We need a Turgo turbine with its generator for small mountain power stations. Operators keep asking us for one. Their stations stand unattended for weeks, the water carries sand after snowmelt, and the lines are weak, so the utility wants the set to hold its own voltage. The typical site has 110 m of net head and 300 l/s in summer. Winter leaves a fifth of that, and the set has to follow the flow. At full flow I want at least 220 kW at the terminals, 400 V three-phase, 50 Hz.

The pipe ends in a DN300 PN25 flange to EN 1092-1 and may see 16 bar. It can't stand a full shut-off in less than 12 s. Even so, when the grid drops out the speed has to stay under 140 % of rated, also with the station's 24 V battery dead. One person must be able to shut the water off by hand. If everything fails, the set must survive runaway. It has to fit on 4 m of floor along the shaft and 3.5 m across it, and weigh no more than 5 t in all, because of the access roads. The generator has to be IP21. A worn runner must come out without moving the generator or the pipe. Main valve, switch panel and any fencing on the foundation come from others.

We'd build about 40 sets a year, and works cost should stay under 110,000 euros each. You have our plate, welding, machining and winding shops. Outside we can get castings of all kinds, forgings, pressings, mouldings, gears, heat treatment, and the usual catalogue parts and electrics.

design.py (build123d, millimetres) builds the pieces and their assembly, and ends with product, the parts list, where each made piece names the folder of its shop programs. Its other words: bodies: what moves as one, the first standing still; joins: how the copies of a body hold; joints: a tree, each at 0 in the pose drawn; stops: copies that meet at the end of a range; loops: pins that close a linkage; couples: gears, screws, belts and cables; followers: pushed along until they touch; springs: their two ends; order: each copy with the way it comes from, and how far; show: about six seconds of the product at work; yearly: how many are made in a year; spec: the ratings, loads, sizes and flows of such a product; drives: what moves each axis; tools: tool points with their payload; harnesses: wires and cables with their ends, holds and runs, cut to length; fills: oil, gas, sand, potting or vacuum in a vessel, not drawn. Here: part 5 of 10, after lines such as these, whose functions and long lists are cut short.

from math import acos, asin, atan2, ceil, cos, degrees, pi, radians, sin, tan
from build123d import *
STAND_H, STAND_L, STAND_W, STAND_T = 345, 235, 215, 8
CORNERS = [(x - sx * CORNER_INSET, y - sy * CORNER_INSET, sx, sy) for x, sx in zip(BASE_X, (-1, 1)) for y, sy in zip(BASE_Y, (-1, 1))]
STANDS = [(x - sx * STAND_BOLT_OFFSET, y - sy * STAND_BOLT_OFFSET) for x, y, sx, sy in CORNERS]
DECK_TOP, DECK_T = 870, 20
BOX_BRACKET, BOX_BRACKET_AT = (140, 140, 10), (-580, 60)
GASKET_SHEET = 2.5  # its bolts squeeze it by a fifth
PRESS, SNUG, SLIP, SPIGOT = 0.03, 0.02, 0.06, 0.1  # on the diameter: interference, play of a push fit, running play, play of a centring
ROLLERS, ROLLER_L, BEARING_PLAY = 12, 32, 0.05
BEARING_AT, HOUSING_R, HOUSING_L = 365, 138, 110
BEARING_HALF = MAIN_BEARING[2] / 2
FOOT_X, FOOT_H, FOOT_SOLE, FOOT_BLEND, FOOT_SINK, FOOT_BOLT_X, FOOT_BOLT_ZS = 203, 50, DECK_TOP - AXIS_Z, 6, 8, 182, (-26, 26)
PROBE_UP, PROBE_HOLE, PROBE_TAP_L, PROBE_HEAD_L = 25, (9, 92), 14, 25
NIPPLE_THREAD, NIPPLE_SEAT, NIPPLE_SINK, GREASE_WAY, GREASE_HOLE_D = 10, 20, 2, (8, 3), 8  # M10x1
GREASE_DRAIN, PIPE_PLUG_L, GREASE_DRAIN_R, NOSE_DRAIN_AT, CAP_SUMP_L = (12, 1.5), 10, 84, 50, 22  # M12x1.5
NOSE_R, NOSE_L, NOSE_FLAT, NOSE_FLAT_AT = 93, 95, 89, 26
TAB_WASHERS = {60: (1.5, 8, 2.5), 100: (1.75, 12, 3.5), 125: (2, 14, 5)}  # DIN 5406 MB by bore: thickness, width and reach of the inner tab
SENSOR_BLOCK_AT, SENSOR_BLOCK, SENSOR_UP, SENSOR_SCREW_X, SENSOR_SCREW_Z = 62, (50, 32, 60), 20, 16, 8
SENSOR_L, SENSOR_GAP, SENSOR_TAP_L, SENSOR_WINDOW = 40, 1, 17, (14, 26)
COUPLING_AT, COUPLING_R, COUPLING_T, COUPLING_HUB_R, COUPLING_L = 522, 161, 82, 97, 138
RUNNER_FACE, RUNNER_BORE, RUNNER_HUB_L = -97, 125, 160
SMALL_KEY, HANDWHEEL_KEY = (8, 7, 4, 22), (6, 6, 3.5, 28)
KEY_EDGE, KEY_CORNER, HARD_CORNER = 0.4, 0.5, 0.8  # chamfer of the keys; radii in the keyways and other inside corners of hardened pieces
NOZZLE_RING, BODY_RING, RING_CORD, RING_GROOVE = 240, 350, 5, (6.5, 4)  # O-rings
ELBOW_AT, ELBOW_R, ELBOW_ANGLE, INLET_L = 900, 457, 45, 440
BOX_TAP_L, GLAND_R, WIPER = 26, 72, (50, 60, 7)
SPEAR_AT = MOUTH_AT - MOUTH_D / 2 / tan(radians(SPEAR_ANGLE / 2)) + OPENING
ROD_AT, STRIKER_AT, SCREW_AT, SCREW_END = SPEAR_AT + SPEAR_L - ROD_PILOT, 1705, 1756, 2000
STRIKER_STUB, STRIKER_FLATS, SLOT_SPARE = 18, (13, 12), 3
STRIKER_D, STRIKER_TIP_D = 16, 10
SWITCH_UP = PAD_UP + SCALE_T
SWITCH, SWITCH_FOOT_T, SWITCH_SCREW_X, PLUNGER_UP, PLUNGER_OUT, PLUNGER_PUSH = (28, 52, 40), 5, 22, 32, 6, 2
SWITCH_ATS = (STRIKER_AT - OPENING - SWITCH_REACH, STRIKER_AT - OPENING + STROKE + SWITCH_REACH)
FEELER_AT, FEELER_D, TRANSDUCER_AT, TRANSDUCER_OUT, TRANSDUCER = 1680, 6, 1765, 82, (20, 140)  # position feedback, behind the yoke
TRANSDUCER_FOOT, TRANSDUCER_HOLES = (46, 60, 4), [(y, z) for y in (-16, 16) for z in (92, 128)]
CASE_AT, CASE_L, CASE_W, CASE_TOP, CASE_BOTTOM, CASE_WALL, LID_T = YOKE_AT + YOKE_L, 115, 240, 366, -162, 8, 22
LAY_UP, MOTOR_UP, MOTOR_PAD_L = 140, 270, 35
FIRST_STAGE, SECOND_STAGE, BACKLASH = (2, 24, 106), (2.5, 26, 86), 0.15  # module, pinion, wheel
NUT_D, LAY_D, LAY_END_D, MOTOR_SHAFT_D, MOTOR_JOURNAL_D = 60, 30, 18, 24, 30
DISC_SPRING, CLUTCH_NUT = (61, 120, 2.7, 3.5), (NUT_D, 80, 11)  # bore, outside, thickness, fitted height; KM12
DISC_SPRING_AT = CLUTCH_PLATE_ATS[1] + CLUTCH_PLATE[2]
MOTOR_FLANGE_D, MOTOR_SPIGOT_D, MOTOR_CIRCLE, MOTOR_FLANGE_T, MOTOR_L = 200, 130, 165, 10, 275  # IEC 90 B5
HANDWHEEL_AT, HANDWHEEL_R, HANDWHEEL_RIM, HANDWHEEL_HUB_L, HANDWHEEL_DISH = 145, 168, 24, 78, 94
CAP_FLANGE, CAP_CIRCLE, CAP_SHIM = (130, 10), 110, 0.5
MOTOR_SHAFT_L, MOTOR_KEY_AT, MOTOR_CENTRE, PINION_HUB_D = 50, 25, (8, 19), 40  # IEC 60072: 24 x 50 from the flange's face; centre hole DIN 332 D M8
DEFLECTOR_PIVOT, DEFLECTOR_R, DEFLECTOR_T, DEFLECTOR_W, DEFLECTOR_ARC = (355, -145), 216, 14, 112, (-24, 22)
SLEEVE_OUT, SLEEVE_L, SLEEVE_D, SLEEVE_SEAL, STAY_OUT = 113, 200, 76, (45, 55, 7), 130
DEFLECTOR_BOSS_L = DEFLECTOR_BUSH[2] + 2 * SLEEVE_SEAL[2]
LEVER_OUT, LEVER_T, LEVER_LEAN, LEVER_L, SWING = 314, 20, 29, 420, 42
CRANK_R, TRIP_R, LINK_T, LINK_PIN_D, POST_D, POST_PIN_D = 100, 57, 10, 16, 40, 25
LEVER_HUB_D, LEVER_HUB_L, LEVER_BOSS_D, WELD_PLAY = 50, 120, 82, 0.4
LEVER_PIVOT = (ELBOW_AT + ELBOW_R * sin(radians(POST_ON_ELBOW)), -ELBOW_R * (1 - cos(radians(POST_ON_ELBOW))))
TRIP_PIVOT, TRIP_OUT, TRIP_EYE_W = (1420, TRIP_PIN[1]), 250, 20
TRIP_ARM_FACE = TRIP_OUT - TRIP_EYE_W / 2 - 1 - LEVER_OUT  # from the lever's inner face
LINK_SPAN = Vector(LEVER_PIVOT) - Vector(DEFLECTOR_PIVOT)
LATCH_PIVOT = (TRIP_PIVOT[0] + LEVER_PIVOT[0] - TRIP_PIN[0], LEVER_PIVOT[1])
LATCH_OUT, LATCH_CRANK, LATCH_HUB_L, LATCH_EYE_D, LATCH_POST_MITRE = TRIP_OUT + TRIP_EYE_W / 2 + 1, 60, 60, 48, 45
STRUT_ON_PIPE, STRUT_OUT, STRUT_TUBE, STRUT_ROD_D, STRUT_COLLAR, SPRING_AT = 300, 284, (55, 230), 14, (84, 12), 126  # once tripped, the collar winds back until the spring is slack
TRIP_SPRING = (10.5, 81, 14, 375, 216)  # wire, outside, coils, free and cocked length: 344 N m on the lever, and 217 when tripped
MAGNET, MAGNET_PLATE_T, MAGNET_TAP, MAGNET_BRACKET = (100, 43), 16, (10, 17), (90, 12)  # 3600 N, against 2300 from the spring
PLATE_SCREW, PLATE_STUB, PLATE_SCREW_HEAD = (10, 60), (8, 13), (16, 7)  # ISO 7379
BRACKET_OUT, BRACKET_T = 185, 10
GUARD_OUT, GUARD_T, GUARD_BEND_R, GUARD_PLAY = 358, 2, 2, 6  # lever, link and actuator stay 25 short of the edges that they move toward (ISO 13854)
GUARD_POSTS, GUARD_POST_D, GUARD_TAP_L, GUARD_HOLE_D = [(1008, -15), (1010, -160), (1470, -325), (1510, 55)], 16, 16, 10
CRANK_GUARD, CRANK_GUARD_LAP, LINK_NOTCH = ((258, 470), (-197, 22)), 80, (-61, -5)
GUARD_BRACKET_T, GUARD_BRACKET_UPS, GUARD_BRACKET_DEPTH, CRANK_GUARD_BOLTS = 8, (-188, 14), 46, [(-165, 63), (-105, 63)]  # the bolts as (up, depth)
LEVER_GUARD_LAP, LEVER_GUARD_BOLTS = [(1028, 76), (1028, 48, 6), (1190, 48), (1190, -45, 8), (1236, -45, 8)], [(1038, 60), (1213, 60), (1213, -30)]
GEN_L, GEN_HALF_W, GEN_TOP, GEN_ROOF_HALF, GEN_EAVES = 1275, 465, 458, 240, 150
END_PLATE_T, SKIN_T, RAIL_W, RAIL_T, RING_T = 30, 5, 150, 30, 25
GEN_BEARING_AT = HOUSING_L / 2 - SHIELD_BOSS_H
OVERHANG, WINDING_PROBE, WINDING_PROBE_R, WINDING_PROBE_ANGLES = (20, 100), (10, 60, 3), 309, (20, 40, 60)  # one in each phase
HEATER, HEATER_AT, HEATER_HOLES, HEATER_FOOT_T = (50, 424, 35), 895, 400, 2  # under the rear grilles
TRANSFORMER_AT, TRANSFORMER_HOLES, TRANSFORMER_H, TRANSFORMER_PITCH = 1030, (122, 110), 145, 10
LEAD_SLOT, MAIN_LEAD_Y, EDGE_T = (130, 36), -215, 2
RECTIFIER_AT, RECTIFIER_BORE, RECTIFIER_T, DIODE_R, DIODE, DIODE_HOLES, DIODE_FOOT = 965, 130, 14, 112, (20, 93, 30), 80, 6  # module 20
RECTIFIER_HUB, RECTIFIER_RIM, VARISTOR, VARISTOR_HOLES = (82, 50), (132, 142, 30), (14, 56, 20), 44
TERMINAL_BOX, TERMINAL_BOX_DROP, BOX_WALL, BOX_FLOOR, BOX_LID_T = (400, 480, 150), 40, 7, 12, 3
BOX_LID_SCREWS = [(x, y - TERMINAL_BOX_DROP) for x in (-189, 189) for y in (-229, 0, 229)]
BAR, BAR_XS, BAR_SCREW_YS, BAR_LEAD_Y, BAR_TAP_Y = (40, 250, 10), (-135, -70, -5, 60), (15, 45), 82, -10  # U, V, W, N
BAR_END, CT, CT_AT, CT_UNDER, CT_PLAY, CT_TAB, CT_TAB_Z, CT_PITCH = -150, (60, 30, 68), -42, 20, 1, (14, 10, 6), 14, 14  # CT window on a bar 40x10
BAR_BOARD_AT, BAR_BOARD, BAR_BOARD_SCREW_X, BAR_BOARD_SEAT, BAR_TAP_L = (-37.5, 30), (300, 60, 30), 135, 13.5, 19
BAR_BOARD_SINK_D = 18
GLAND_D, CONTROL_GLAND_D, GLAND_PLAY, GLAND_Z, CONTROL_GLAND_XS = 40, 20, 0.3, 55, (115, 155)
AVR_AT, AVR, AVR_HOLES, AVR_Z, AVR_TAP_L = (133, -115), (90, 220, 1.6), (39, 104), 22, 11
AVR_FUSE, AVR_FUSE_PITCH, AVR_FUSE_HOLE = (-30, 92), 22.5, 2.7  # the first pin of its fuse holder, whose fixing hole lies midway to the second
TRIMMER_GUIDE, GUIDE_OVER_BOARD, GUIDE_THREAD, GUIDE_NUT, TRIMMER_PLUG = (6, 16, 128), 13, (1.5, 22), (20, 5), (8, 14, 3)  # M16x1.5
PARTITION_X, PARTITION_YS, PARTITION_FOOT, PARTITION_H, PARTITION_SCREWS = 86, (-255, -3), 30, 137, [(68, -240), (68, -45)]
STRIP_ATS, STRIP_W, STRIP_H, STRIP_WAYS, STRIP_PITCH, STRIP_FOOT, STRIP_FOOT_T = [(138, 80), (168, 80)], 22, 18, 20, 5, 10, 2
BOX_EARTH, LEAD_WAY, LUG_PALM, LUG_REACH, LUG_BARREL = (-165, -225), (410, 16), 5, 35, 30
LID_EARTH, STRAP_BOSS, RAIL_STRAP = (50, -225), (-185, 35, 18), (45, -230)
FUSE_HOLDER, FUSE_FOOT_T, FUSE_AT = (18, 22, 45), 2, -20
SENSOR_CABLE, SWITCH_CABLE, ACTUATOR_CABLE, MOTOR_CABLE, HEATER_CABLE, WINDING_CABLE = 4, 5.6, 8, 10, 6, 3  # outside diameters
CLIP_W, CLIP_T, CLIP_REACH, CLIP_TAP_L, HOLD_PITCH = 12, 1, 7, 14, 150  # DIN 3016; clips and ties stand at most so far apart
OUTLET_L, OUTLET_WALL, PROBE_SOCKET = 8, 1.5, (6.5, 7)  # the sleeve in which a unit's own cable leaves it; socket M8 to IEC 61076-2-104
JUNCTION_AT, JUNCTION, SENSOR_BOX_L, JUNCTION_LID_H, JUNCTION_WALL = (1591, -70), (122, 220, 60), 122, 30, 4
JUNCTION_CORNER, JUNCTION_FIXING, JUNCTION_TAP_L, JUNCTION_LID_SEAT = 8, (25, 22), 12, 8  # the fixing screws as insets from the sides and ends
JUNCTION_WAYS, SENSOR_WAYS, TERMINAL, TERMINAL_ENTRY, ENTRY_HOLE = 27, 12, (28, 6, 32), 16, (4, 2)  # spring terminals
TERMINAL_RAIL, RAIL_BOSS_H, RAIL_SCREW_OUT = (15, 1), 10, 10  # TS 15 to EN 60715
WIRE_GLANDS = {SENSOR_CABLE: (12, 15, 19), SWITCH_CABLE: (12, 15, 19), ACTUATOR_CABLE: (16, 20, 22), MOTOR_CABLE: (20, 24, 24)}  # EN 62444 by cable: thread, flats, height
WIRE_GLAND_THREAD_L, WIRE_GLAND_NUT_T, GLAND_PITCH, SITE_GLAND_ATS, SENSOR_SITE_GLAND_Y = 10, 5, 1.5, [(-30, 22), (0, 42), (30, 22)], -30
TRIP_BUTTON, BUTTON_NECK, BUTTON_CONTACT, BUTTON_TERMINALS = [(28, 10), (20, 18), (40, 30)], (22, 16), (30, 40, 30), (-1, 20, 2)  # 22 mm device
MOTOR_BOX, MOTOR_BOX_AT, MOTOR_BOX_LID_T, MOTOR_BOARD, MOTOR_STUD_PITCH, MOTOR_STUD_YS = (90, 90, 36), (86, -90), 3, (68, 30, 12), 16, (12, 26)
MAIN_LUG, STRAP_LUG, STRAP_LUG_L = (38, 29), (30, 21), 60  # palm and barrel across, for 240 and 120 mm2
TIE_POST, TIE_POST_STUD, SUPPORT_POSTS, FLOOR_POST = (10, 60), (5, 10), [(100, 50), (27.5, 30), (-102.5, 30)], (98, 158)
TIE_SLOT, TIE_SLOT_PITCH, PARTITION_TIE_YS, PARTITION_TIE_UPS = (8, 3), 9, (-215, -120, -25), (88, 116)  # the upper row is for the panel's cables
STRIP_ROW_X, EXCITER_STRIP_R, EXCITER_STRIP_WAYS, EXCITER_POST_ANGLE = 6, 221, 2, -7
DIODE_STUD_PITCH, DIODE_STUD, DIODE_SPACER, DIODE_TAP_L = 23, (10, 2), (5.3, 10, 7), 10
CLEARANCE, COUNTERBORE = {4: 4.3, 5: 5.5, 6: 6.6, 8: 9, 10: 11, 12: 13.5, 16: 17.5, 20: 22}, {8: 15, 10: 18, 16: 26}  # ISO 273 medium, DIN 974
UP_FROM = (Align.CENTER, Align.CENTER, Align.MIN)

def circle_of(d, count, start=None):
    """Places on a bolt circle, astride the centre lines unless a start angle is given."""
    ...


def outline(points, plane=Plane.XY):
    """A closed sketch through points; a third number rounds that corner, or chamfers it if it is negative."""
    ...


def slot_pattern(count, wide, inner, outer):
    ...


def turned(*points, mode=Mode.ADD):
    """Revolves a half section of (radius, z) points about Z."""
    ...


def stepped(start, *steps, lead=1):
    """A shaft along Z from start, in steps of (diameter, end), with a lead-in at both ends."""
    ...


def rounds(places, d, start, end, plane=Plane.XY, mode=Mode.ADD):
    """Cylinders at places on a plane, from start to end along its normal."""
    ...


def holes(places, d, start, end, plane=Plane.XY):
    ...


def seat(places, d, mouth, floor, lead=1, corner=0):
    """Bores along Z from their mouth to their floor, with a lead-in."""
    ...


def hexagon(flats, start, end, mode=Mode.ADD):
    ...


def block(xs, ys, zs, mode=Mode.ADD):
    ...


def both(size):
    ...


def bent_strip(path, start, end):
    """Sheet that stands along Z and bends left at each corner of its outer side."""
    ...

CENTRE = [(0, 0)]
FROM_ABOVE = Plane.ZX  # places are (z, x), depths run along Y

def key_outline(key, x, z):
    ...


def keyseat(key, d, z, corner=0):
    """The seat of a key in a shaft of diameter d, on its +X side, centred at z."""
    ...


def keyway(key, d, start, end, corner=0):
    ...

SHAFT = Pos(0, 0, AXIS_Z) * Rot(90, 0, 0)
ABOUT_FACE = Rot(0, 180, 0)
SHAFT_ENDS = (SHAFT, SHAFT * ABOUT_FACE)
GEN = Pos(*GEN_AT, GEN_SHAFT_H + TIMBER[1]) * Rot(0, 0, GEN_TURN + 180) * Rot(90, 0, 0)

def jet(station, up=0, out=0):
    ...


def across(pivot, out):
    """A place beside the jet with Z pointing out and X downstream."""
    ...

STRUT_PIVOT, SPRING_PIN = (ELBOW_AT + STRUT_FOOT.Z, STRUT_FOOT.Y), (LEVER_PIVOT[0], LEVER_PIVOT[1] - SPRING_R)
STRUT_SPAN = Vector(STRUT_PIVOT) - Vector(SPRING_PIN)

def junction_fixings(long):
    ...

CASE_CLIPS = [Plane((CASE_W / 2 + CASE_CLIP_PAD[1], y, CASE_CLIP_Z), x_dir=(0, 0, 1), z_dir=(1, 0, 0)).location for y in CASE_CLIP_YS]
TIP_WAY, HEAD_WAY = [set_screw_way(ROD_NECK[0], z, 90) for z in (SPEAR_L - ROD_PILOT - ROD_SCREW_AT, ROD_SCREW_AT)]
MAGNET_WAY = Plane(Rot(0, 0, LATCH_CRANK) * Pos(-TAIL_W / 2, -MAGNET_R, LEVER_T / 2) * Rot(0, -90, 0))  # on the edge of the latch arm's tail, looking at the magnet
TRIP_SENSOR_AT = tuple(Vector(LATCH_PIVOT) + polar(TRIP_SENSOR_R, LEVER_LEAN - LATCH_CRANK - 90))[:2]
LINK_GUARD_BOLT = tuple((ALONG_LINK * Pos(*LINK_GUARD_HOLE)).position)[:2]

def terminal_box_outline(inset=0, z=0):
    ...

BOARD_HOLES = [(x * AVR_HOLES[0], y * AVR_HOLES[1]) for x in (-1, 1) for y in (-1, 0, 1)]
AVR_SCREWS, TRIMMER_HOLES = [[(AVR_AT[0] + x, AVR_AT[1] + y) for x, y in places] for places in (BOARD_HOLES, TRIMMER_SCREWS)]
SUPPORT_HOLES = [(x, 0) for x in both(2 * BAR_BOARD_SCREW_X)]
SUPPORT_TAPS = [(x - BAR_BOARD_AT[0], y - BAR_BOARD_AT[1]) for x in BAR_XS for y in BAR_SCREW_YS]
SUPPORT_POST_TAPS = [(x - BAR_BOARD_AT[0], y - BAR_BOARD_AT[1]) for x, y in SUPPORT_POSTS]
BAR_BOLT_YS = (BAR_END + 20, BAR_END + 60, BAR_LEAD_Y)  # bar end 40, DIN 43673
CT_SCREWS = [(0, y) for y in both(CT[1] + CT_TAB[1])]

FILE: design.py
def make_lid_gasket():
    with BuildPart() as gasket:
        extrude(terminal_box_outline(), GASKET_SHEET)
        extrude(terminal_box_outline(BOX_WALL), GASKET_SHEET, mode=Mode.SUBTRACT)
        rounds(BOX_LID_SCREWS, 20, 0, GASKET_SHEET)
        holes(BOX_LID_SCREWS, CLEARANCE[8], 0, GASKET_SHEET)
    return gasket.part


def make_terminal_lid():
    """It stays on over the live bars while the regulator is set, through three guide tubes; it comes off straight, as they reach down to the board."""
    with BuildPart() as lid:
        extrude(terminal_box_outline(), BOX_LID_T)
        holes(BOX_LID_SCREWS, CLEARANCE[8], 0, BOX_LID_T)
        holes(TRIMMER_HOLES, TRIMMER_GUIDE[1] + GLAND_PLAY, 0, BOX_LID_T)
        holes([LID_EARTH], CLEARANCE[6], 0, BOX_LID_T)
    return lid.part


def make_trimmer_guide():
    """Clamped in the lid by two nuts; it leads a screwdriver to one trimmer's screw and to nothing else."""
    return make_ring(*TRIMMER_GUIDE)


PARTITION_PATH = [(PARTITION_X - PARTITION_FOOT, 0), (PARTITION_X, 0), (PARTITION_X, PARTITION_H)]
PARTITION_SLOTS = [(-y, up + side) for y in PARTITION_TIE_YS for up in PARTITION_TIE_UPS for side in both(TIE_SLOT_PITCH)]


def make_box_partition():
    """Walls the regulator off from the bars; it stands on y = 0, and Z runs down the box."""
    with BuildPart() as partition:
        bent_strip(PARTITION_PATH, -PARTITION_YS[1], -PARTITION_YS[0])
        holes([(-y, x) for x, y in PARTITION_SCREWS], CLEARANCE[5], 0, GUARD_T, FROM_ABOVE)
        with BuildSketch(Plane.ZY.offset(-PARTITION_X)):  # a pair of slots for each cable tie
            with Locations(PARTITION_SLOTS):
                SlotOverall(*TIE_SLOT)
        extrude(amount=GUARD_T, mode=Mode.SUBTRACT)
    return partition.part


def make_bar_support():
    high = BAR_BOARD[2]
    with BuildPart() as board:
        Box(*BAR_BOARD, align=UP_FROM)
        holes(SUPPORT_HOLES, CLEARANCE[8], 0, high)
        holes(SUPPORT_HOLES, BAR_BOARD_SINK_D, BAR_BOARD_SEAT, high)
        holes(SUPPORT_TAPS, 8, high - BAR_TAP_L, high)
        holes(SUPPORT_POST_TAPS, TIE_POST_STUD[0], high - CLIP_TAP_L, high)
    return board.part


def make_terminal_bar():
    with BuildPart() as bar:
        block(both(BAR[0]), (BAR_END, BAR_END + BAR[1]), (0, BAR[2]))
        holes([(0, y) for y in BAR_BOLT_YS], CLEARANCE[12], 0, BAR[2])
        holes([(0, y) for y in BAR_SCREW_YS], CLEARANCE[8], 0, BAR[2])
        holes([(0, BAR_TAP_Y)], 5, 0, BAR[2])  # for a voltage lead
    return bar.part


def make_regulator_board():
    """Senses the terminal voltage and feeds the exciter's field."""
    with BuildPart() as board:
        Box(*AVR, align=UP_FROM)
        holes(BOARD_HOLES, CLEARANCE[4], 0, AVR[2])
        holes([(AVR_FUSE[0], AVR_FUSE[1] - AVR_FUSE_PITCH / 2)], AVR_FUSE_HOLE, 0, AVR[2])
    return board.part


# ---------------------------------------------------------------- Bought parts

HEX_HEADS = {6: (10, 4), 8: (13, 5.3), 10: (16, 6.4), 12: (18, 7.5), 16: (24, 10), 20: (30, 12.5)}  # ISO 4017: across flats, height
NUT_HEIGHTS = {6: 5.2, 12: 10.8, 16: 14.8, 20: 18}  # ISO 4032
CAP_HEADS = {4: (7, 3), 5: (8.5, 4), 6: (10, 5), 8: (13, 6), 10: (16, 8), 12: (18, 10), 16: (24, 14)}  # ISO 4762: head, socket


def make_bolt(d, length):
    with BuildPart() as bolt:
        hexagon(HEX_HEADS[d][0], 0, HEX_HEADS[d][1])
        rounds(CENTRE, d, -length, 0)
    return bolt.part


def make_cap_screw(d, length):
    with BuildPart() as screw:
        stepped(-length, (d, 0), (CAP_HEADS[d][0], d), lead=0.5)
        hexagon(CAP_HEADS[d][1], d / 2, d, Mode.SUBTRACT)
    return screw.part


def make_nut(d, flats=None, high=None):
    high = high or NUT_HEIGHTS[d]
    with BuildPart() as nut:
        hexagon(flats or HEX_HEADS[d][0], 0, high)
        holes(CENTRE, d, 0, high)
    return nut.part


def make_weld_nut(d, flats, high):
    with BuildPart() as nut:
        Box(flats, flats, high, align=UP_FROM)
        chamfer(nut.edges().filter_by(Axis.Z), 1)
        holes(CENTRE, d, 0, high)
    return nut.part


def make_set_screw(d, length):
    with BuildPart() as screw:
        stepped(-length, (d, 0), lead=0.6)
        hexagon(d / 2, -0.4 * length, 0, Mode.SUBTRACT)
    return screw.part


def make_insert_nut(d):
    high = NUT_HEIGHTS[d]
    with BuildPart() as nut:
        add(make_nut(d))
        turned((d / 2, high), (0.7 * d, high), (0.6 * d, 1.2 * d), (d / 2, 1.2 * d))
    return nut.part


def make_pin(d, length, start=0):
    with BuildPart() as pin:
        stepped(start, (d, start + length))
    return pin.part


def make_spring_pin(d, length):
    """Slotted, and drawn as its hole squeezes it."""
    with BuildPart() as pin:
        stepped(0, (d, length), lead=0.8)
        holes(CENTRE, 0.6 * d, 0, length)
        block((0, d), both(1), (0, length), Mode.SUBTRACT)
    return pin.part


def make_ring(bore, outside, wide):
    """A washer, seal, packing, binding or rubber bush."""
    with BuildPart() as ring:
        rounds(CENTRE, outside, 0, wide)
        holes(CENTRE, bore, 0, wide)
    return ring.part


def make_rod_wiper():
    """Drawn free: the gland squeezes its rim and the rod spreads its lip."""
    bore, outside, wide = WIPER
    heel, rim, lip = bore / 2 + 0.5, outside / 2 + 0.3, bore / 2 - 0.7
    with BuildPart() as wiper:
        turned((heel, 0), (rim, 0), (rim, wide), (lip, wide), (lip, wide / 2))
    return wiper.part


def make_grommet(size, wall):
    (bore, waist, rim), thick = [d / 2 for d in size[:3]], size[3]
    with BuildPart() as grommet:
        turned((bore, -thick), (rim, -thick, 1), (rim, 0), (waist, 0), (waist, wall), (waist + 1, wall), (waist, wall + thick), (bore, wall + thick))
    return grommet.part


def bearing_sizes(bore, outside):
    """The radii of the pitch circle and of the inner ring's rim, the diameter of a ball or roller, and the rings' corner."""
    return (bore + outside) / 4, (bore + 0.32 * (outside - bore)) / 2, 0.3 * (outside - bore), 3 if bore > 60 else 1


def raceway(bore, outside, wide, play=0):
    """The section of an inner ring's rim, with the groove that locates the shaft both ways"""
    pitch, rim, ball, _ = bearing_sizes(bore, outside)
    edges, floor = [[(r + play, wide / 2 + z) for z in both(span)] for r, span in ((rim, 0.8 * ball), (pitch - ball / 2, 0.35 * ball))]
    return [(rim + play, 0), edges[0], *floor, edges[1], (rim + play, wide)]


def make_inner_ring(bore, outside, wide):
    *_, corner = bearing_sizes(bore, outside)
    with BuildPart() as ring:
        turned((bore / 2, 0, corner), *raceway(bore, outside, wide), (bore / 2, wide, corner))
    return ring.part


def make_outer_ring(bore, outside, wide):
    """In one with its cage and the row of balls"""
    *_, corner = bearing_sizes(bore, outside)
    with BuildPart() as ring:
        turned((outside / 2, 0, corner), *raceway(bore, outside, wide, BEARING_PLAY), (outside / 2, wide, corner))
    return ring.part


def make_roller_inner_ring(bore, outside, wide):
    """Plain, so that the shaft can grow."""
    pitch, _, roller, corner = bearing_sizes(bore, outside)
    track = pitch - roller / 2 - BEARING_PLAY
    with BuildPart() as ring:
        turned((bore / 2, 0, corner), (track, 0, -1), (track, wide, -1), (bore / 2, wide, corner))
    return ring.part


def make_roller_outer_ring(bore, outside, wide):
    """Its ribs guide the rollers in their cage."""
    pitch, rim, roller, corner = bearing_sizes(bore, outside)
    rib, ends = 2 * pitch - rim, [wide / 2 + z for z in both(ROLLER_L)]
    with BuildPart() as ring:
        turned((rib, 0), (outside / 2, 0, corner), (outside / 2, wide, corner), (rib, wide))
        holes(CENTRE, 2 * pitch + roller - 1, *ends)
        rounds(circle_of(2 * pitch, ROLLERS), roller, *ends)
        turned((pitch - 3, wide / 2 - 2), (pitch + 3, wide / 2 - 2), (pitch + 3, wide / 2 + 2), (pitch - 3, wide / 2 + 2))
    return ring.part


def make_locknut(bore, outside, wide):
    with BuildPart() as nut:
        turned((bore / 2, 0), (outside / 2 - 5, 0), (outside / 2, 4), (outside / 2, wide), (bore / 2, wide))
        extrude(slot_pattern(4, 10, outside / 2 - 4, outside / 2 + 1), wide, mode=Mode.SUBTRACT)
    return nut.part

def make_tab_washer(bore, outside):
    """On +X its inner tab lies in the shaft's slot, and one of its outer tabs is bent into the nut."""
    (thick, wide, reach), face, rim = TAB_WASHERS[bore], outside / 2 - 5, outside / 2 + 3
    with BuildPart() as washer:
        turned((bore / 2 + 0.1, 0), (face, 0), (rim, 3.5), (rim, 3.5 + thick), (face, thick), (bore / 2 + 0.1, thick))
        extrude(Rot(0, 0, 180) * slot_pattern(19, 0.08 * outside, face + 0.5, rim + 1), 4 + thick, mode=Mode.SUBTRACT)
        block((face + 2, rim + 1), both(0.15 * outside), (0, 4 + thick), Mode.SUBTRACT)
        block((face + 1.2, face + 1.2 + thick), both(0.06 * outside), (1, thick + 8))
        block((bore / 2 - reach, face - 1), both(wide), (0, thick))
    return washer.part


def make_disc_spring():
    """Drawn as its nut presses it."""
    bore, outside, thick, high = DISC_SPRING
    with BuildPart() as spring:
        turned((bore / 2, high - thick), (outside / 2 - 1, 0), (outside / 2, 0), (outside / 2, thick), (bore / 2 + 1, high), (bore / 2, high))
    return spring.part


def make_edge_strip():
    """Lines a frame ring's slot for the leads."""
    with BuildPart() as strip:
        for grown, start, end, mode in ((0, 0, RING_T, Mode.ADD), (4, RING_T, RING_T + EDGE_T, Mode.ADD), (-EDGE_T, 0, RING_T + EDGE_T, Mode.SUBTRACT)):
            with BuildSketch(Plane.XY.offset(start)):
                SlotOverall(*[size + 2 * grown for size in LEAD_SLOT], rotation=90)
            extrude(amount=end - start, mode=mode)
    return strip.part


def make_o_ring(bore):
    with BuildPart() as ring:
        Torus((bore + RING_CORD) / 2, RING_CORD / 2)
    return ring.part


def make_key(key):
    with BuildPart() as bar:
        extrude(key_outline(key, -key[2], 0), key[1])
        chamfer(bar.edges().filter_by(Plane.YZ), KEY_EDGE)
    return bar.part


def make_plug():
    with BuildPart() as plug:
        stepped(-9, (20, 0), (28, 4), lead=0.5)
        hexagon(19, 4, 14)
    return plug.part


def make_trimmer_plug():
    long, head, thick = TRIMMER_PLUG
    with BuildPart() as plug:
        stepped(-long, (TRIMMER_GUIDE[0], 0), (head, thick), lead=0.5)
    return plug.part


def make_pipe_plug(d):
    """Headless; it goes in toward +Z."""
    with BuildPart() as plug:
        stepped(0, (d, PIPE_PLUG_L), lead=0.8)
        hexagon(d / 2, 0, PIPE_PLUG_L / 2, Mode.SUBTRACT)
    return plug.part


def make_grease_nipple():
    with BuildPart() as nipple:
        turned((0, -6), (5, -6), (5, 4), (2.5, 7), (2.5, 10), (3.3, 12), (2, 15), (0, 15))
        hexagon(11, 0, 4)
    return nipple.part


def make_inductive_sensor(length):
    """Its face is at z = 0."""
    with BuildPart() as sensor:
        stepped(-length, (12, 0), lead=0.5)
    return sensor.part


def make_bearing_probe(pocket):
    with BuildPart() as probe:
        stepped(2 - pocket, (8, -9), (NIPPLE_THREAD, PROBE_HEAD_L), lead=0.5)
        hexagon(14, 0, 8)
        holes(CENTRE, PROBE_SOCKET[0], PROBE_HEAD_L - PROBE_SOCKET[1], PROBE_HEAD_L)
    return probe.part


def make_cable_gland(d):
    """Stopped by its plug until the cable is drawn in on site."""
    with BuildPart() as gland:
        stepped(-15, (d, 0), (d + 4, 0.9 * d))
        hexagon(d + 6, 0, 7)
        holes(CENTRE, 0.65 * d, -15, d / 2)
        rounds(CENTRE, 0.8 * d, d / 2, d)
    return gland.part


def footed_block(size, body_l, foot_t, hole_pitch, hole_d):
    """An electric part that is screwed down by a foot at each end."""
    wide, long, high = size
    with BuildPart() as part:
        Box(wide, long, foot_t, align=UP_FROM)
        Box(wide, body_l, high, align=UP_FROM)
        holes([(0, y) for y in both(hole_pitch)], hole_d, 0, foot_t)
    return part.part


def make_diode_module():
    """Its terminals are minus, phase and plus."""
    studs, top = [(0, k * DIODE_STUD_PITCH) for k in (-1, 0, 1)], DIODE[2] + DIODE_STUD[1]
    with BuildPart() as module:
        add(footed_block(DIODE, 66, DIODE_FOOT, DIODE_HOLES, 6.3))
        rounds(studs, DIODE_STUD[0], DIODE[2], top)
        holes(studs, 5, top - DIODE_TAP_L, top)
    return module.part


def make_varistor():
    return footed_block(VARISTOR, 32, DIODE_FOOT, VARISTOR_HOLES, CLEARANCE[5])


def wire_entries(places, face, plane=Plane.XY):
    d, deep = ENTRY_HOLE
    holes(places, d, face - deep, face + deep, plane)


def make_terminal_strip(ways):
    """Each way takes one wire from above in each of its two rows."""
    long = ways * STRIP_PITCH
    with BuildPart() as strip:
        add(footed_block((STRIP_W, long + 2 * STRIP_FOOT, STRIP_H), long, STRIP_FOOT_T, long + STRIP_FOOT, CLEARANCE[4]))
        wire_entries([(x, (k + 0.5) * STRIP_PITCH - long / 2) for x in both(2 * STRIP_ROW_X) for k in range(ways)], STRIP_H)
    return strip.part


def terminal_y(ways, first, count=1):
    """The middle of some terminals of a row, which count from its top."""
    return ((ways - count) / 2 + 1 - first) * TERMINAL[1]


def rail_screws(ways):
    return [(0, y) for y in both(ways * TERMINAL[1] + 2 * RAIL_SCREW_OUT)]


def make_terminal_row(ways):
    """Terminals between two end stops on their rail; each takes one wire from each side, and the earth terminals grip the rail."""
    (wide, pitch, high), ys = TERMINAL, [terminal_y(ways, k + 1) for k in range(ways)]
    with BuildPart() as row:
        Box(TERMINAL_RAIL[0], ways * pitch + 3 * RAIL_SCREW_OUT, TERMINAL_RAIL[1], align=UP_FROM)
        Box(TERMINAL_RAIL[0] + pitch, (ways + 2) * pitch, high - pitch, align=UP_FROM)
        Box(wide, ways * pitch, high, align=UP_FROM)
        holes(rail_screws(ways), CLEARANCE[4], 0, TERMINAL_RAIL[1])
        wire_entries([(x, y) for x in both(wide / 2) for y in ys], high)
        for side in both(wide):
            wire_entries([(y, TERMINAL_ENTRY) for y in ys], side, Plane.YZ)
    return row.part


def make_tie_post():
    """An insulating stand-off with an eye for a cable tie."""
    (d, high), (stud, stud_l) = TIE_POST, TIE_POST_STUD
    with BuildPart() as post:
        stepped(-stud_l, (stud, 0), (d, high), lead=0.5)
        hexagon(d + 1, 0, d)
        block(both(d), both(d / 2), (high - 5, high - 2.5), Mode.SUBTRACT)
    return post.part


def make_space_heater():
    """Keeps the windings dry at standstill."""
    return footed_block(HEATER, 360, HEATER_FOOT_T, HEATER_HOLES, CLEARANCE[8])


def make_excitation_transformer():
    """On an EI 150 core."""
    with BuildPart() as transformer:
        block(both(150), both(130), (0, HEATER_FOOT_T))
        block(both(150), both(50), (0, 127))
        block(both(100), both(100), (27, 102))
        block(both(70), both(24), (127, TRANSFORMER_H))  # terminals
        wire_entries([((k - 2.5) * TRANSFORMER_PITCH, 0) for k in range(6)], TRANSFORMER_H)
        holes([(x, y) for x in both(TRANSFORMER_HOLES[0]) for y in both(TRANSFORMER_HOLES[1])], CLEARANCE[8], 0, HEATER_FOOT_T)
    return transformer.part


def make_droop_transformer():
    """Its window's floor lies against the bar's underside, at z = 0; a screw in each tab bears on the bar."""
    (wide, long, high), roof = CT, BAR[2] + CT_PLAY
    with BuildPart() as transformer:
        block(both(wide), both(long), (-CT_UNDER, high - CT_UNDER))
        fillet(transformer.edges().filter_by(Axis.Y), 8)
        block(both(CT_TAB[0]), both(long + 2 * CT_TAB[1]), (CT_TAB_Z, CT_TAB_Z + CT_TAB[2]))
        block(both(BAR[0] + CT_PLAY), both(long), (0, roof), Mode.SUBTRACT)
        holes(CT_SCREWS, 5, roof, high)
        wire_entries([(x, 0) for x in both(CT_PITCH)], high - CT_UNDER)
    return transformer.part


def make_voltage_fuse():
    """Screwed straight on a bar by its foot, so that no unfused lead leaves it."""
    wide, long, high = FUSE_HOLDER
    with BuildPart() as holder:
        block(both(wide), [FUSE_AT + y for y in both(long)], (0, high))
        block(both(wide), (FUSE_AT, 7), (0, FUSE_FOOT_T))
        holes(CENTRE, CLEARANCE[5], 0, FUSE_FOOT_T)
        wire_entries([(0, FUSE_AT)], high)
    return holder.part


def make_winding_probe():
    with BuildPart() as probe:
        Box(*WINDING_PROBE, align=UP_FROM)
    return probe.part


def make_cable_lug():
    """Drawn as crimped, with the strands in its barrel."""
    palm, barrel = MAIN_LUG
    with BuildPart() as lug:
        block(both(palm), (-16, LUG_REACH), (0, LUG_PALM))
        rounds([(0, LUG_REACH)], barrel, -LUG_BARREL, LUG_PALM)
        holes(CENTRE, 13, 0, LUG_PALM)
    return lug.part


def make_strap_lug():
    """Drawn as crimped; its wire leaves toward +Y."""
    palm, barrel = STRAP_LUG
    with BuildPart() as lug:
        block(both(palm), (-palm / 2, STRAP_LUG_L - LUG_BARREL + LUG_PALM), (0, LUG_PALM))
        rounds([(barrel / 2 + 1, 0)], barrel, STRAP_LUG_L - LUG_BARREL, STRAP_LUG_L, FROM_ABOVE)
        holes(CENTRE, 13, 0, LUG_PALM)
    return lug.part


def make_wire_gland(cable_d):
    """Its cap nut closes the seal on the cable, and takes the pull off the terminals."""
    d, flats, high = WIRE_GLANDS[cable_d]
    with BuildPart() as gland:
        turned((0, -WIRE_GLAND_THREAD_L), (d / 2, -WIRE_GLAND_THREAD_L, -0.5), (d / 2, 0), (d / 2 + 1, 0), (d / 2 + 1, high, 2.5), (0, high))
        hexagon(flats, 0, 3)
        hexagon(flats, 7, high - 4)
        holes(CENTRE, cable_d, 0, high)
        holes(CENTRE, 0.7 * d, -WIRE_GLAND_THREAD_L, high / 2)
    return gland.part


def make_wire_gland_nut(cable_d):
    return make_nut(*WIRE_GLANDS[cable_d][:2], WIRE_GLAND_NUT_T)


def cable_outlet(place, cable_d):
    """The moulded sleeve that grips a unit's own cable; its mouth is at the place's origin."""
    rounds(CENTRE, cable_d + 2 * OUTLET_WALL, -OUTLET_L - 2, 0, Plane(place))


def make_cable_clip(d):
    """The cable runs along Y."""
    loop, tab_end = [(d / 2 + CLIP_T, 0)], d / 2 + CLIP_REACH
    with BuildPart() as clip:
        rounds(loop, d + 2 * CLIP_T, *both(CLIP_W), FROM_ABOVE)
        block((0, tab_end), both(CLIP_W), (0, 2 * CLIP_T))
        rounds([(tab_end, 0)], CLIP_W, 0, 2 * CLIP_T)
        holes(loop, d, *both(CLIP_W), FROM_ABOVE)
        holes([(tab_end, 0)], CLEARANCE[5], 0, 2 * CLIP_T)
    return clip.part


MOTOR_BOX_FLOOR = Pos(MOTOR_BOX_AT[0], 0, MOTOR_BOX_AT[1]) * Rot(0, 90, 0)
MOTOR_GLAND = MOTOR_BOX_FLOOR * Pos(0, -MOTOR_BOX[1] / 2, MOTOR_BOX[2] / 2) * Rot(90, 0, 0)
MOTOR_STUDS = [((k - 1.5) * MOTOR_STUD_PITCH, MOTOR_STUD_YS[0]) for k in range(4)]  # U1, V1, W1, earth
SWITCH_OUTLETS = [Pos(side * (SWITCH[0] / 2 + OUTLET_L), 14, -12) * Rot(0, side * 90, 0) for side in (1, -1)]  # the one that isn't used stays shut
TRANSDUCER_OUTLET = Pos(TRANSDUCER[0] + OUTLET_L, 0, TRANSDUCER[1] / 2) * Rot(0, 90, 0)
ACTUATOR_OUTLET = Pos(232, -23 - OUTLET_L, 0) * Rot(90, 0, 0)
MAGNET_OUTLET = Rot(0, 0, 120) * Pos(MAGNET[0] / 2 + OUTLET_L, 0, MAGNET[1] - 15) * Rot(0, 90, 0)


def lid_screws(wide, long):
    return [(x, y) for x in both(wide - 2 * JUNCTION_CORNER) for y in both(long - 2 * JUNCTION_CORNER)]


def enclosure_room(wide, long, z):
    """The inside of a die-cast box, between the bosses of its lid's screws."""
    with BuildSketch(Plane.XY.offset(z)) as sketch:
        Rectangle(wide - 2 * JUNCTION_WALL, long - 2 * JUNCTION_WALL)
        with Locations(lid_screws(wide, long)):
            Circle(JUNCTION_CORNER - 1.5, mode=Mode.SUBTRACT)
    return sketch.sketch


def make_motor_case():
    """IEC 90 flange motor; z = 0 is the flange's face, and the shaft points to +Z."""
    cowl, (wide, long, high), floor = 90 - MOTOR_L, MOTOR_BOX, Plane(MOTOR_BOX_FLOOR)
    with BuildPart() as motor:
        turned((0, 3.5), ((MOTOR_SPIGOT_D - SPIGOT) / 2, 3.5), ((MOTOR_SPIGOT_D - SPIGOT) / 2, 0), (MOTOR_FLANGE_D / 2, 0), (MOTOR_FLANGE_D / 2, -MOTOR_FLANGE_T),
               (70, -MOTOR_FLANGE_T), (70, cowl), (84, cowl), (84, 18 - MOTOR_L, 20), (70, -MOTOR_L, 5), (0, -MOTOR_L))
        with BuildSketch(Plane.XY.offset(cowl)):
            for middle in range(0, 360, 90):
                with PolarLocations(76, 7, middle - 30, 70):
                    Rectangle(16, 4)
        extrude(amount=-cowl - 24)
        for middle in range(0, 360, 90):  # the end bell flares into the flange, between the bolts
            bell = [(60, -48), (85, -48), (85, -24, 20), (MOTOR_FLANGE_D / 2 - 2, -MOTOR_FLANGE_T), (60, -MOTOR_FLANGE_T)]
            revolve(outline(bell, Plane.XZ.rotated((0, 0, middle - 25))), Axis.Z, 50)
        block((60, MOTOR_BOX_AT[0] + high), both(long), [MOTOR_BOX_AT[1] + z for z in both(wide)])  # terminal box
        extrude(floor * enclosure_room(wide, long, 0), high, mode=Mode.SUBTRACT)
        with Locations(MOTOR_BOX_FLOOR * Pos(0, sum(MOTOR_STUD_YS) / 2)):
            Box(*MOTOR_BOARD, align=UP_FROM)
        rounds(MOTOR_STUDS + [(x, MOTOR_STUD_YS[1]) for x, _ in MOTOR_STUDS[:3]], 4, 0, 2 * MOTOR_BOARD[2], floor)  # the second row is linked in star
        holes(lid_screws(wide, long), 4, high - JUNCTION_TAP_L, high, floor)
        holes(CENTRE, WIRE_GLANDS[MOTOR_CABLE][0] + GLAND_PLAY, -JUNCTION_WALL, 0, Plane(MOTOR_GLAND))
        with BuildSketch(Plane.XY.offset(-MOTOR_L)):  # air inlet
            with GridLocations(0, 12, 1, 8):
                SlotOverall(84, 6)
        extrude(amount=3, mode=Mode.SUBTRACT)
        rounds([(cowl - 18, -24)], 11, 78, 86, Plane.ZY)  # cowl screw
        holes(circle_of(MOTOR_CIRCLE, 4), 12, -MOTOR_FLANGE_T, 0)
        holes(CENTRE, MOTOR_JOURNAL_D + 0.1, -60, 4)
        holes(CENTRE, MOTOR_SPIGOT_D - 20, -3, 4)
    return motor.part


def make_motor_box_lid():
    with BuildPart() as lid:
        Box(*MOTOR_BOX[:2], MOTOR_BOX_LID_T, align=UP_FROM)
        holes(lid_screws(*MOTOR_BOX[:2]), CLEARANCE[4], 0, MOTOR_BOX_LID_T)
    return lid.part


def make_motor_shaft():
    with BuildPart() as shaft:
        stepped(-60, (MOTOR_JOURNAL_D, 0), (MOTOR_SHAFT_D + PRESS / 2, MOTOR_SHAFT_L))
        keyseat(SMALL_KEY, MOTOR_SHAFT_D, MOTOR_KEY_AT)
        holes(CENTRE, MOTOR_CENTRE[0], MOTOR_SHAFT_L - MOTOR_CENTRE[1], MOTOR_SHAFT_L)
    return shaft.part


def make_handwheel():
    """Dished, with three spokes; in one with the clutch in its hub"""
    rim = HANDWHEEL_R - HANDWHEEL_RIM / 2
    with BuildPart() as wheel:
        turned((0, 0), (23, 0), (23, 38), (37, 38, 4), (35, HANDWHEEL_HUB_L, 8), (0, HANDWHEEL_HUB_L))
        for radius, z, wide, thick in ((22, 60, 19, 9), (90, HANDWHEEL_DISH - 14, 17, 8), (rim, HANDWHEEL_DISH, 15, 7)):
            with BuildSketch(Plane.YZ.offset(radius)):
                with Locations((0, z)):
                    Ellipse(wide, thick)
        spoke = loft(mode=Mode.PRIVATE)
        with PolarLocations(0, 3, 70):
            add(spoke)
        with Locations((0, 0, HANDWHEEL_DISH)):
            Torus(rim, HANDWHEEL_RIM / 2)
        seat(CENTRE, LAY_END_D, 0, HANDWHEEL_HUB_L, 0.8)
        keyway(HANDWHEEL_KEY, LAY_END_D, 0, HANDWHEEL_HUB_L)
    return wheel.part


def make_limit_switch():
    """Stands on y = 0, with its plunger toward +Z; the slots in its foot set where it trips."""
    wide, high, long = SWITCH
    with BuildPart() as switch:
        extrude(outline([(-long / 2, 0), (long / 2, 0), (long / 2, high, 5), (-long / 2, high, 5)], Plane.ZY), wide / 2, both=True)
        block(both(2 * SWITCH_SCREW_X + 12), (0, SWITCH_FOOT_T), both(long))
        rounds([(z, 0) for z in both(20)], 13, high, high + 12, FROM_ABOVE)  # terminal caps
        with BuildSketch(FROM_ABOVE):
            with Locations(*[(0, x) for x in both(2 * SWITCH_SCREW_X)]):
                SlotCenterToCenter(2 * SLOT_SPARE, CLEARANCE[5])
        extrude(amount=SWITCH_FOOT_T, mode=Mode.SUBTRACT)
        holes([(0, PLUNGER_UP)], 10.1, long / 2 - 14, long / 2)
        for outlet in SWITCH_OUTLETS:
            cable_outlet(outlet, SWITCH_CABLE)
    return switch.part


def make_switch_plunger():
    return make_pin(10, 10 + PLUNGER_OUT, -10)


def make_position_transducer():
    """Stands on x = 0; its feeler leaves at z = 0."""
    (side, long), (wide, foot_l, foot_t) = TRANSDUCER, TRANSDUCER_FOOT
    with BuildPart() as transducer:
        extrude(outline([(0, -side / 2), (side, -side / 2, 3), (side, side / 2, 3), (0, side / 2)]), long)
        block((0, foot_t), both(wide), (long - foot_l, long))
        holes(TRANSDUCER_HOLES, CLEARANCE[5], 0, foot_t, Plane.YZ)
        holes([(side / 2, 0)], FEELER_D + 0.1, 0, long - 15)
        cable_outlet(TRANSDUCER_OUTLET, SWITCH_CABLE)
    return transducer.part


def make_transducer_feeler():
    with BuildPart() as feeler:
        stepped(0, (2 * FEELER_D, 6), (FEELER_D, TRANSDUCER[1] - 10))
    return feeler.part


def make_trip_actuator():
    """Electric push rod with its motor on top; the origin is its rear eye, and the rod leaves toward +X."""
    with BuildPart() as actuator:
        rounds(CENTRE, 44, *both(TRIP_EYE_W))
        block((0, 42), both(30), both(TRIP_EYE_W))
        rounds(CENTRE, 46, 40, 265, Plane.YZ)
        extrude(outline([(-24, -26, 20), (196, -46, 40), (196, 46, 40), (-24, 26, 20)], Plane.YZ.offset(250)), 15)
        motor_axis = Axis((0, 149, 0), (1, 0, 0))
        revolve(outline([(250, 149), (250, 193), (205, 191), (160, 182, 18), (160, 149)]), motor_axis)
        extrude(Plane.YZ.offset(195) * Pos(149, 0) * slot_pattern(12, 3, 36, 45), 55)  # cooling ribs
        rounds([(149, 0)], 7, 265, 290, Plane.YZ)  # the motor's shaft, for a hand crank
        seat(CENTRE, POST_PIN_D, *both(TRIP_EYE_W))
        holes(CENTRE, 20.1, 100, 265, Plane.YZ)
        cable_outlet(ACTUATOR_OUTLET, ACTUATOR_CABLE)
    return actuator.part


def make_trip_rod():
    """The origin is its eye, on the trip pin."""
    with BuildPart() as rod:
        rounds(CENTRE, 19.9, -180, -11, Plane.YZ)
        rounds(CENTRE, 32, *both(TRIP_EYE_W))
        holes(CENTRE, LINK_PIN_D, *both(TRIP_EYE_W))
    return rod.part


def make_strut_body():
    """An oil damper whose tube is threaded for the spring's collar; the origin is its eye."""
    d, long = STRUT_TUBE
    with BuildPart() as body:
        rounds(CENTRE, 44, *both(TRIP_EYE_W), Plane.YZ)
        block(both(TRIP_EYE_W), both(30), (0, 25))
        stepped(24, (d, long), lead=2)
        holes(CENTRE, POST_PIN_D, *both(TRIP_EYE_W), Plane.YZ)
        holes(CENTRE, STRUT_ROD_D + 0.1, 90, long)
    return body.part


def make_strut_rod():
    """With the spring's seat under its eye; the origin is the body's."""
    seat_at, eye = SPRING_AT + TRIP_SPRING[4], [(0, STRUT_SPAN.length)]
    with BuildPart() as rod:
        stepped(100, (STRUT_ROD_D, seat_at - 8), (STRUT_TUBE[0] + 4, seat_at), (STRUT_COLLAR[0], seat_at + 6), (STRUT_ROD_D + 4, STRUT_SPAN.length - 10))
        rounds(eye, 32, *both(TRIP_EYE_W), Plane.YZ)
        holes(eye, LINK_PIN_D, *both(TRIP_EYE_W), Plane.YZ)
    return rod.part


def make_trip_magnet():
    """Its face is at z = 0."""
    d, long = MAGNET
    with BuildPart() as magnet:
        stepped(0, (d, long), lead=0.5)
        holes(CENTRE, MAGNET_TAP[0], long - MAGNET_TAP[1], long)
        cable_outlet(MAGNET_OUTLET, SENSOR_CABLE)
    return magnet.part


def make_magnet_plate():
    return make_ring(PLATE_STUB[0], MAGNET[0], MAGNET_PLATE_T)


def make_plate_screw():
    """A shoulder screw; its head bears at z = 0."""
    (d, long), (stub, stub_l), (head, high) = PLATE_SCREW, PLATE_STUB, PLATE_SCREW_HEAD
    with BuildPart() as screw:
        stepped(-long - stub_l, (stub, -long), (d, 0), (head, high), lead=0.5)
        hexagon(d / 2, high / 2, high, Mode.SUBTRACT)
    return screw.part


def make_trip_button():
    """A latching mushroom button in the magnet's circuit, on the junction box's lid"""
    with BuildPart() as button:
        stepped(-BUTTON_NECK[1], (BUTTON_NECK[0], 0), *TRIP_BUTTON, lead=2)
    return button.part


def make_button_contact():
    """The button's opening contact; its ring nut clamps the button in the lid from behind"""
    wide, long, deep = BUTTON_CONTACT
    with BuildPart() as contact:
        block(both(wide), both(long), (-deep, 0))
        holes(CENTRE, BUTTON_NECK[0], -BUTTON_NECK[1], 0)
        wire_entries([(TERMINAL[1] - deep, x) for x in both(TERMINAL[1])], long / 2, FROM_ABOVE)
    return contact.part


def side_gland(side, y):
    return Pos(side * JUNCTION[0] / 2, y, RAIL_BOSS_H + TERMINAL_ENTRY) * Rot(0, side * 90, 0)


def entry_glands(ways, entries):
    """Each cable's gland faces its terminals."""
    return {name: (side_gland(side, terminal_y(ways, first, count)), d) for name, (side, first, count, d) in entries.items()}


JUNCTION_SITE_GLANDS = [Pos(x, -JUNCTION[1] / 2, z) * Rot(90, 0, 0) for x, z in SITE_GLAND_ATS]  # for the panel's cables: 400 V, position signal, 24 V
SENSOR_SITE_GLANDS = [side_gland(-1, SENSOR_SITE_GLAND_Y)]


def make_junction_box(long, ways, entries, site_glands):
    """A die-cast box, drilled to order"""
    wide, _, high = JUNCTION
    glands = [(place, WIRE_GLANDS[d][0]) for place, d in entry_glands(ways, entries).values()] + [(place, CONTROL_GLAND_D) for place in site_glands]
    with BuildPart() as box:
        with BuildSketch():
            RectangleRounded(wide, long, JUNCTION_CORNER)
        extrude(amount=high)
        extrude(enclosure_room(wide, long, JUNCTION_WALL), high, mode=Mode.SUBTRACT)
        rounds(rail_screws(ways), 12, 0, RAIL_BOSS_H)
        holes(rail_screws(ways), 4, 2, RAIL_BOSS_H)
        holes(lid_screws(wide, long), 4, high - JUNCTION_TAP_L, high)
        holes(junction_fixings(long), CLEARANCE[5], 0, JUNCTION_WALL)
        for place, d in glands:
            holes(CENTRE, d + GLAND_PLAY, -JUNCTION_WALL, 0, Plane(place))
    return box.part


def make_junction_lid(long, buttons=()):
    """In one with its seal"""
    wide = JUNCTION[0]
    with BuildPart() as lid:
        with BuildSketch():
            RectangleRounded(wide, long, JUNCTION_CORNER)
        extrude(amount=JUNCTION_LID_H)
        chamfer(lid.edges().group_by(Axis.Z)[-1], 2)
        extrude(enclosure_room(wide, long, 0), JUNCTION_LID_H - JUNCTION_WALL, mode=Mode.SUBTRACT)
        holes(lid_screws(wide, long), CLEARANCE[4], 0, JUNCTION_LID_H)
        holes(lid_screws(wide, long), 8, JUNCTION_LID_SEAT, JUNCTION_LID_H)
        for at in buttons:
            holes([at], BUTTON_NECK[0] + 0.5, 0, JUNCTION_LID_H)  # 22 mm hole
    return lid.part


# ---------------------------------------------------------------- Places

UPRIGHT, Z_UP, Z_TO_X = Rot(90, 0, 0), Rot(-90, 0, 0), Rot(0, 90, 0)
STAND_PLATES = [Pos(x, y, z) * Rot(180 * (sy < 0), 180 * (sx < 0), 0) for z in (STAND_T / 2, STAND_H - STAND_T / 2) for (x, y), (*_, sx, sy) in zip(STANDS, CORNERS)]
HOOD_HALVES = [Pos(0, 0, DECK_TOP) * Rot(0, 0, angle) for angle in (0, 180)]
SHIELDS = [GEN * ABOUT_FACE, GEN * Pos(0, 0, GEN_L)]
HUBS = [end * Pos(0, 0, BEARING_AT) for end in SHAFT_ENDS] + [shield * Pos(0, 0, -GEN_BEARING_AT) for shield in SHIELDS]  # Z points outward
OUTER_COVERS = [hub * Pos(0, 0, HOUSING_L / 2) for hub in HUBS]
INNER_COVERS = [hub * ABOUT_FACE * Pos(0, 0, HOUSING_L / 2) for hub in HUBS]
SENSOR = OUTER_COVERS[0] * Pos(0, NOSE_FLAT, SENSOR_BLOCK_AT)
SENSOR_FACE = SHAFT * Pos(0, NOSE_FLAT + SENSOR_UP, COUPLING_AT - SENSOR_GAP)
HOUSINGS = [SHAFT * Pos(0, 0, z) for z in (BEARING_AT, -BEARING_AT)]
PROBES = [housing * Pos(-FOOT_X, PROBE_UP, 0) * Rot(0, -90, 0) for housing in HOUSINGS]
SENSOR_BOX = Plane((*BOX_BRACKET_AT, DECK_TOP + BOX_BRACKET[0] / 2), x_dir=(0, -1, 0), z_dir=(-1, 0, 0)).location
BEND, CASE = jet(ELBOW_AT), jet(CASE_AT)
SWITCHES = [jet(SWITCH_ATS[0], SWITCH_UP), jet(SWITCH_ATS[1], SWITCH_UP) * ABOUT_FACE]
TRANSDUCER_SEAT, FEELER = jet(TRANSDUCER_AT, 0, TRANSDUCER_OUT), jet(FEELER_AT + (STRIKER_D - SNUG) / 2, 0, TRANSDUCER_OUT + TRANSDUCER[0] / 2)
LAY_SHAFT = jet(CASE_AT, LAY_UP) * Rot(0, 0, 90)
HANDWHEEL_END = LAY_SHAFT * Pos(0, 0, HANDWHEEL_AT + HANDWHEEL_HUB_L)
MOTOR_FACE = jet(CASE_AT - MOTOR_PAD_L, MOTOR_UP)
MOTOR_SHAFT, MOTOR_CLIPS = MOTOR_FACE * Rot(0, 0, 180 / FIRST_STAGE[1]), [CASE * clip for clip in CASE_CLIPS]

DEFLECTOR, SCREW_CAP_SEAT = across(DEFLECTOR_PIVOT, 0), jet(CASE_AT + CASE_L + LID_T + CAP_SHIM)
SLEEVE_MOUTHS = [DEFLECTOR * side * Pos(0, 0, z) * inward for side, long in ((Pos(), SLEEVE_L), (ABOUT_FACE, DEFLECTOR_BOSS_L))
                 for z, inward in ((SLEEVE_OUT, Pos()), (SLEEVE_OUT + long, ABOUT_FACE))]  # Z points into the bore
RUNNER_LOCK, CLUTCH_LOCK = SHAFT * Pos(0, 0, RUNNER_FACE) * Rot(180, 0, 0), CASE * Pos(0, 0, DISC_SPRING_AT + DISC_SPRING[3])
BEARING_LOCKS = [hub * Pos(0, 0, BEARING_HALF) * Rot(0, 0, turn) for hub, turn in zip(HUBS, (0, 180, 180, 0))]  # X points to the shaft's slot
ROD_SCREWS = [jet(SPEAR_AT) * TIP_WAY.location, jet(SCREW_AT) * HEAD_WAY.location]
CRANK, LEVER = [across(pivot, LEVER_OUT) * Rot(0, 0, -LEVER_LEAN) for pivot in (DEFLECTOR_PIVOT, LEVER_PIVOT)]
LINK = LEVER * Pos(0, CRANK_R, LEVER_T + 0.2) * Rot(0, 0, LEVER_LEAN - degrees(atan2(LINK_SPAN.Y, LINK_SPAN.X)))
POST_ENDS = [across(pivot, out + 0.2) for pivot, out in ((LEVER_PIVOT, LEVER_OUT + LEVER_T), (LATCH_PIVOT, LATCH_OUT + LEVER_T), (STRUT_PIVOT, STRUT_OUT + TRIP_EYE_W / 2))]
TRIP_ARM = LEVER * Pos(0, 0, TRIP_ARM_FACE - LEVER_T)
LATCH_ARM = across(LATCH_PIVOT, LATCH_OUT) * Rot(0, 0, -LEVER_LEAN)
LEVER_HUB, LATCH_HUB = LEVER * Pos(0, 0, LEVER_T - LEVER_HUB_L), LATCH_ARM * Pos(0, 0, LEVER_T - LATCH_HUB_L)
TRIP_SENSOR, GUARDS = across(TRIP_SENSOR_AT, LATCH_OUT - SENSOR_GAP), jet(0, 0, GUARD_OUT) * Rot(0, -90, 0)
CRANK_GUARD_END = GUARDS * Plane.YZ.offset(CRANK_GUARD[0][1]).location
GUARD_BOLTS = [GUARDS * Pos(*at) * ABOUT_FACE for at in (*GUARD_POSTS, *[(*bolt, -GUARD_T) for bolt in (LINK_GUARD_BOLT, *LEVER_GUARD_BOLTS)])] + [CRANK_GUARD_END * Pos(*at) for at in CRANK_GUARD_BOLTS]
LATCH, STRUT = LATCH_ARM * MAGNET_WAY.location, across(STRUT_PIVOT, STRUT_OUT) * Rot(0, 0, -degrees(atan2(STRUT_SPAN.Y, STRUT_SPAN.X))) * Z_TO_X
JUNCTION_BOX = across(JUNCTION_AT, BRACKET_OUT + BRACKET_T)
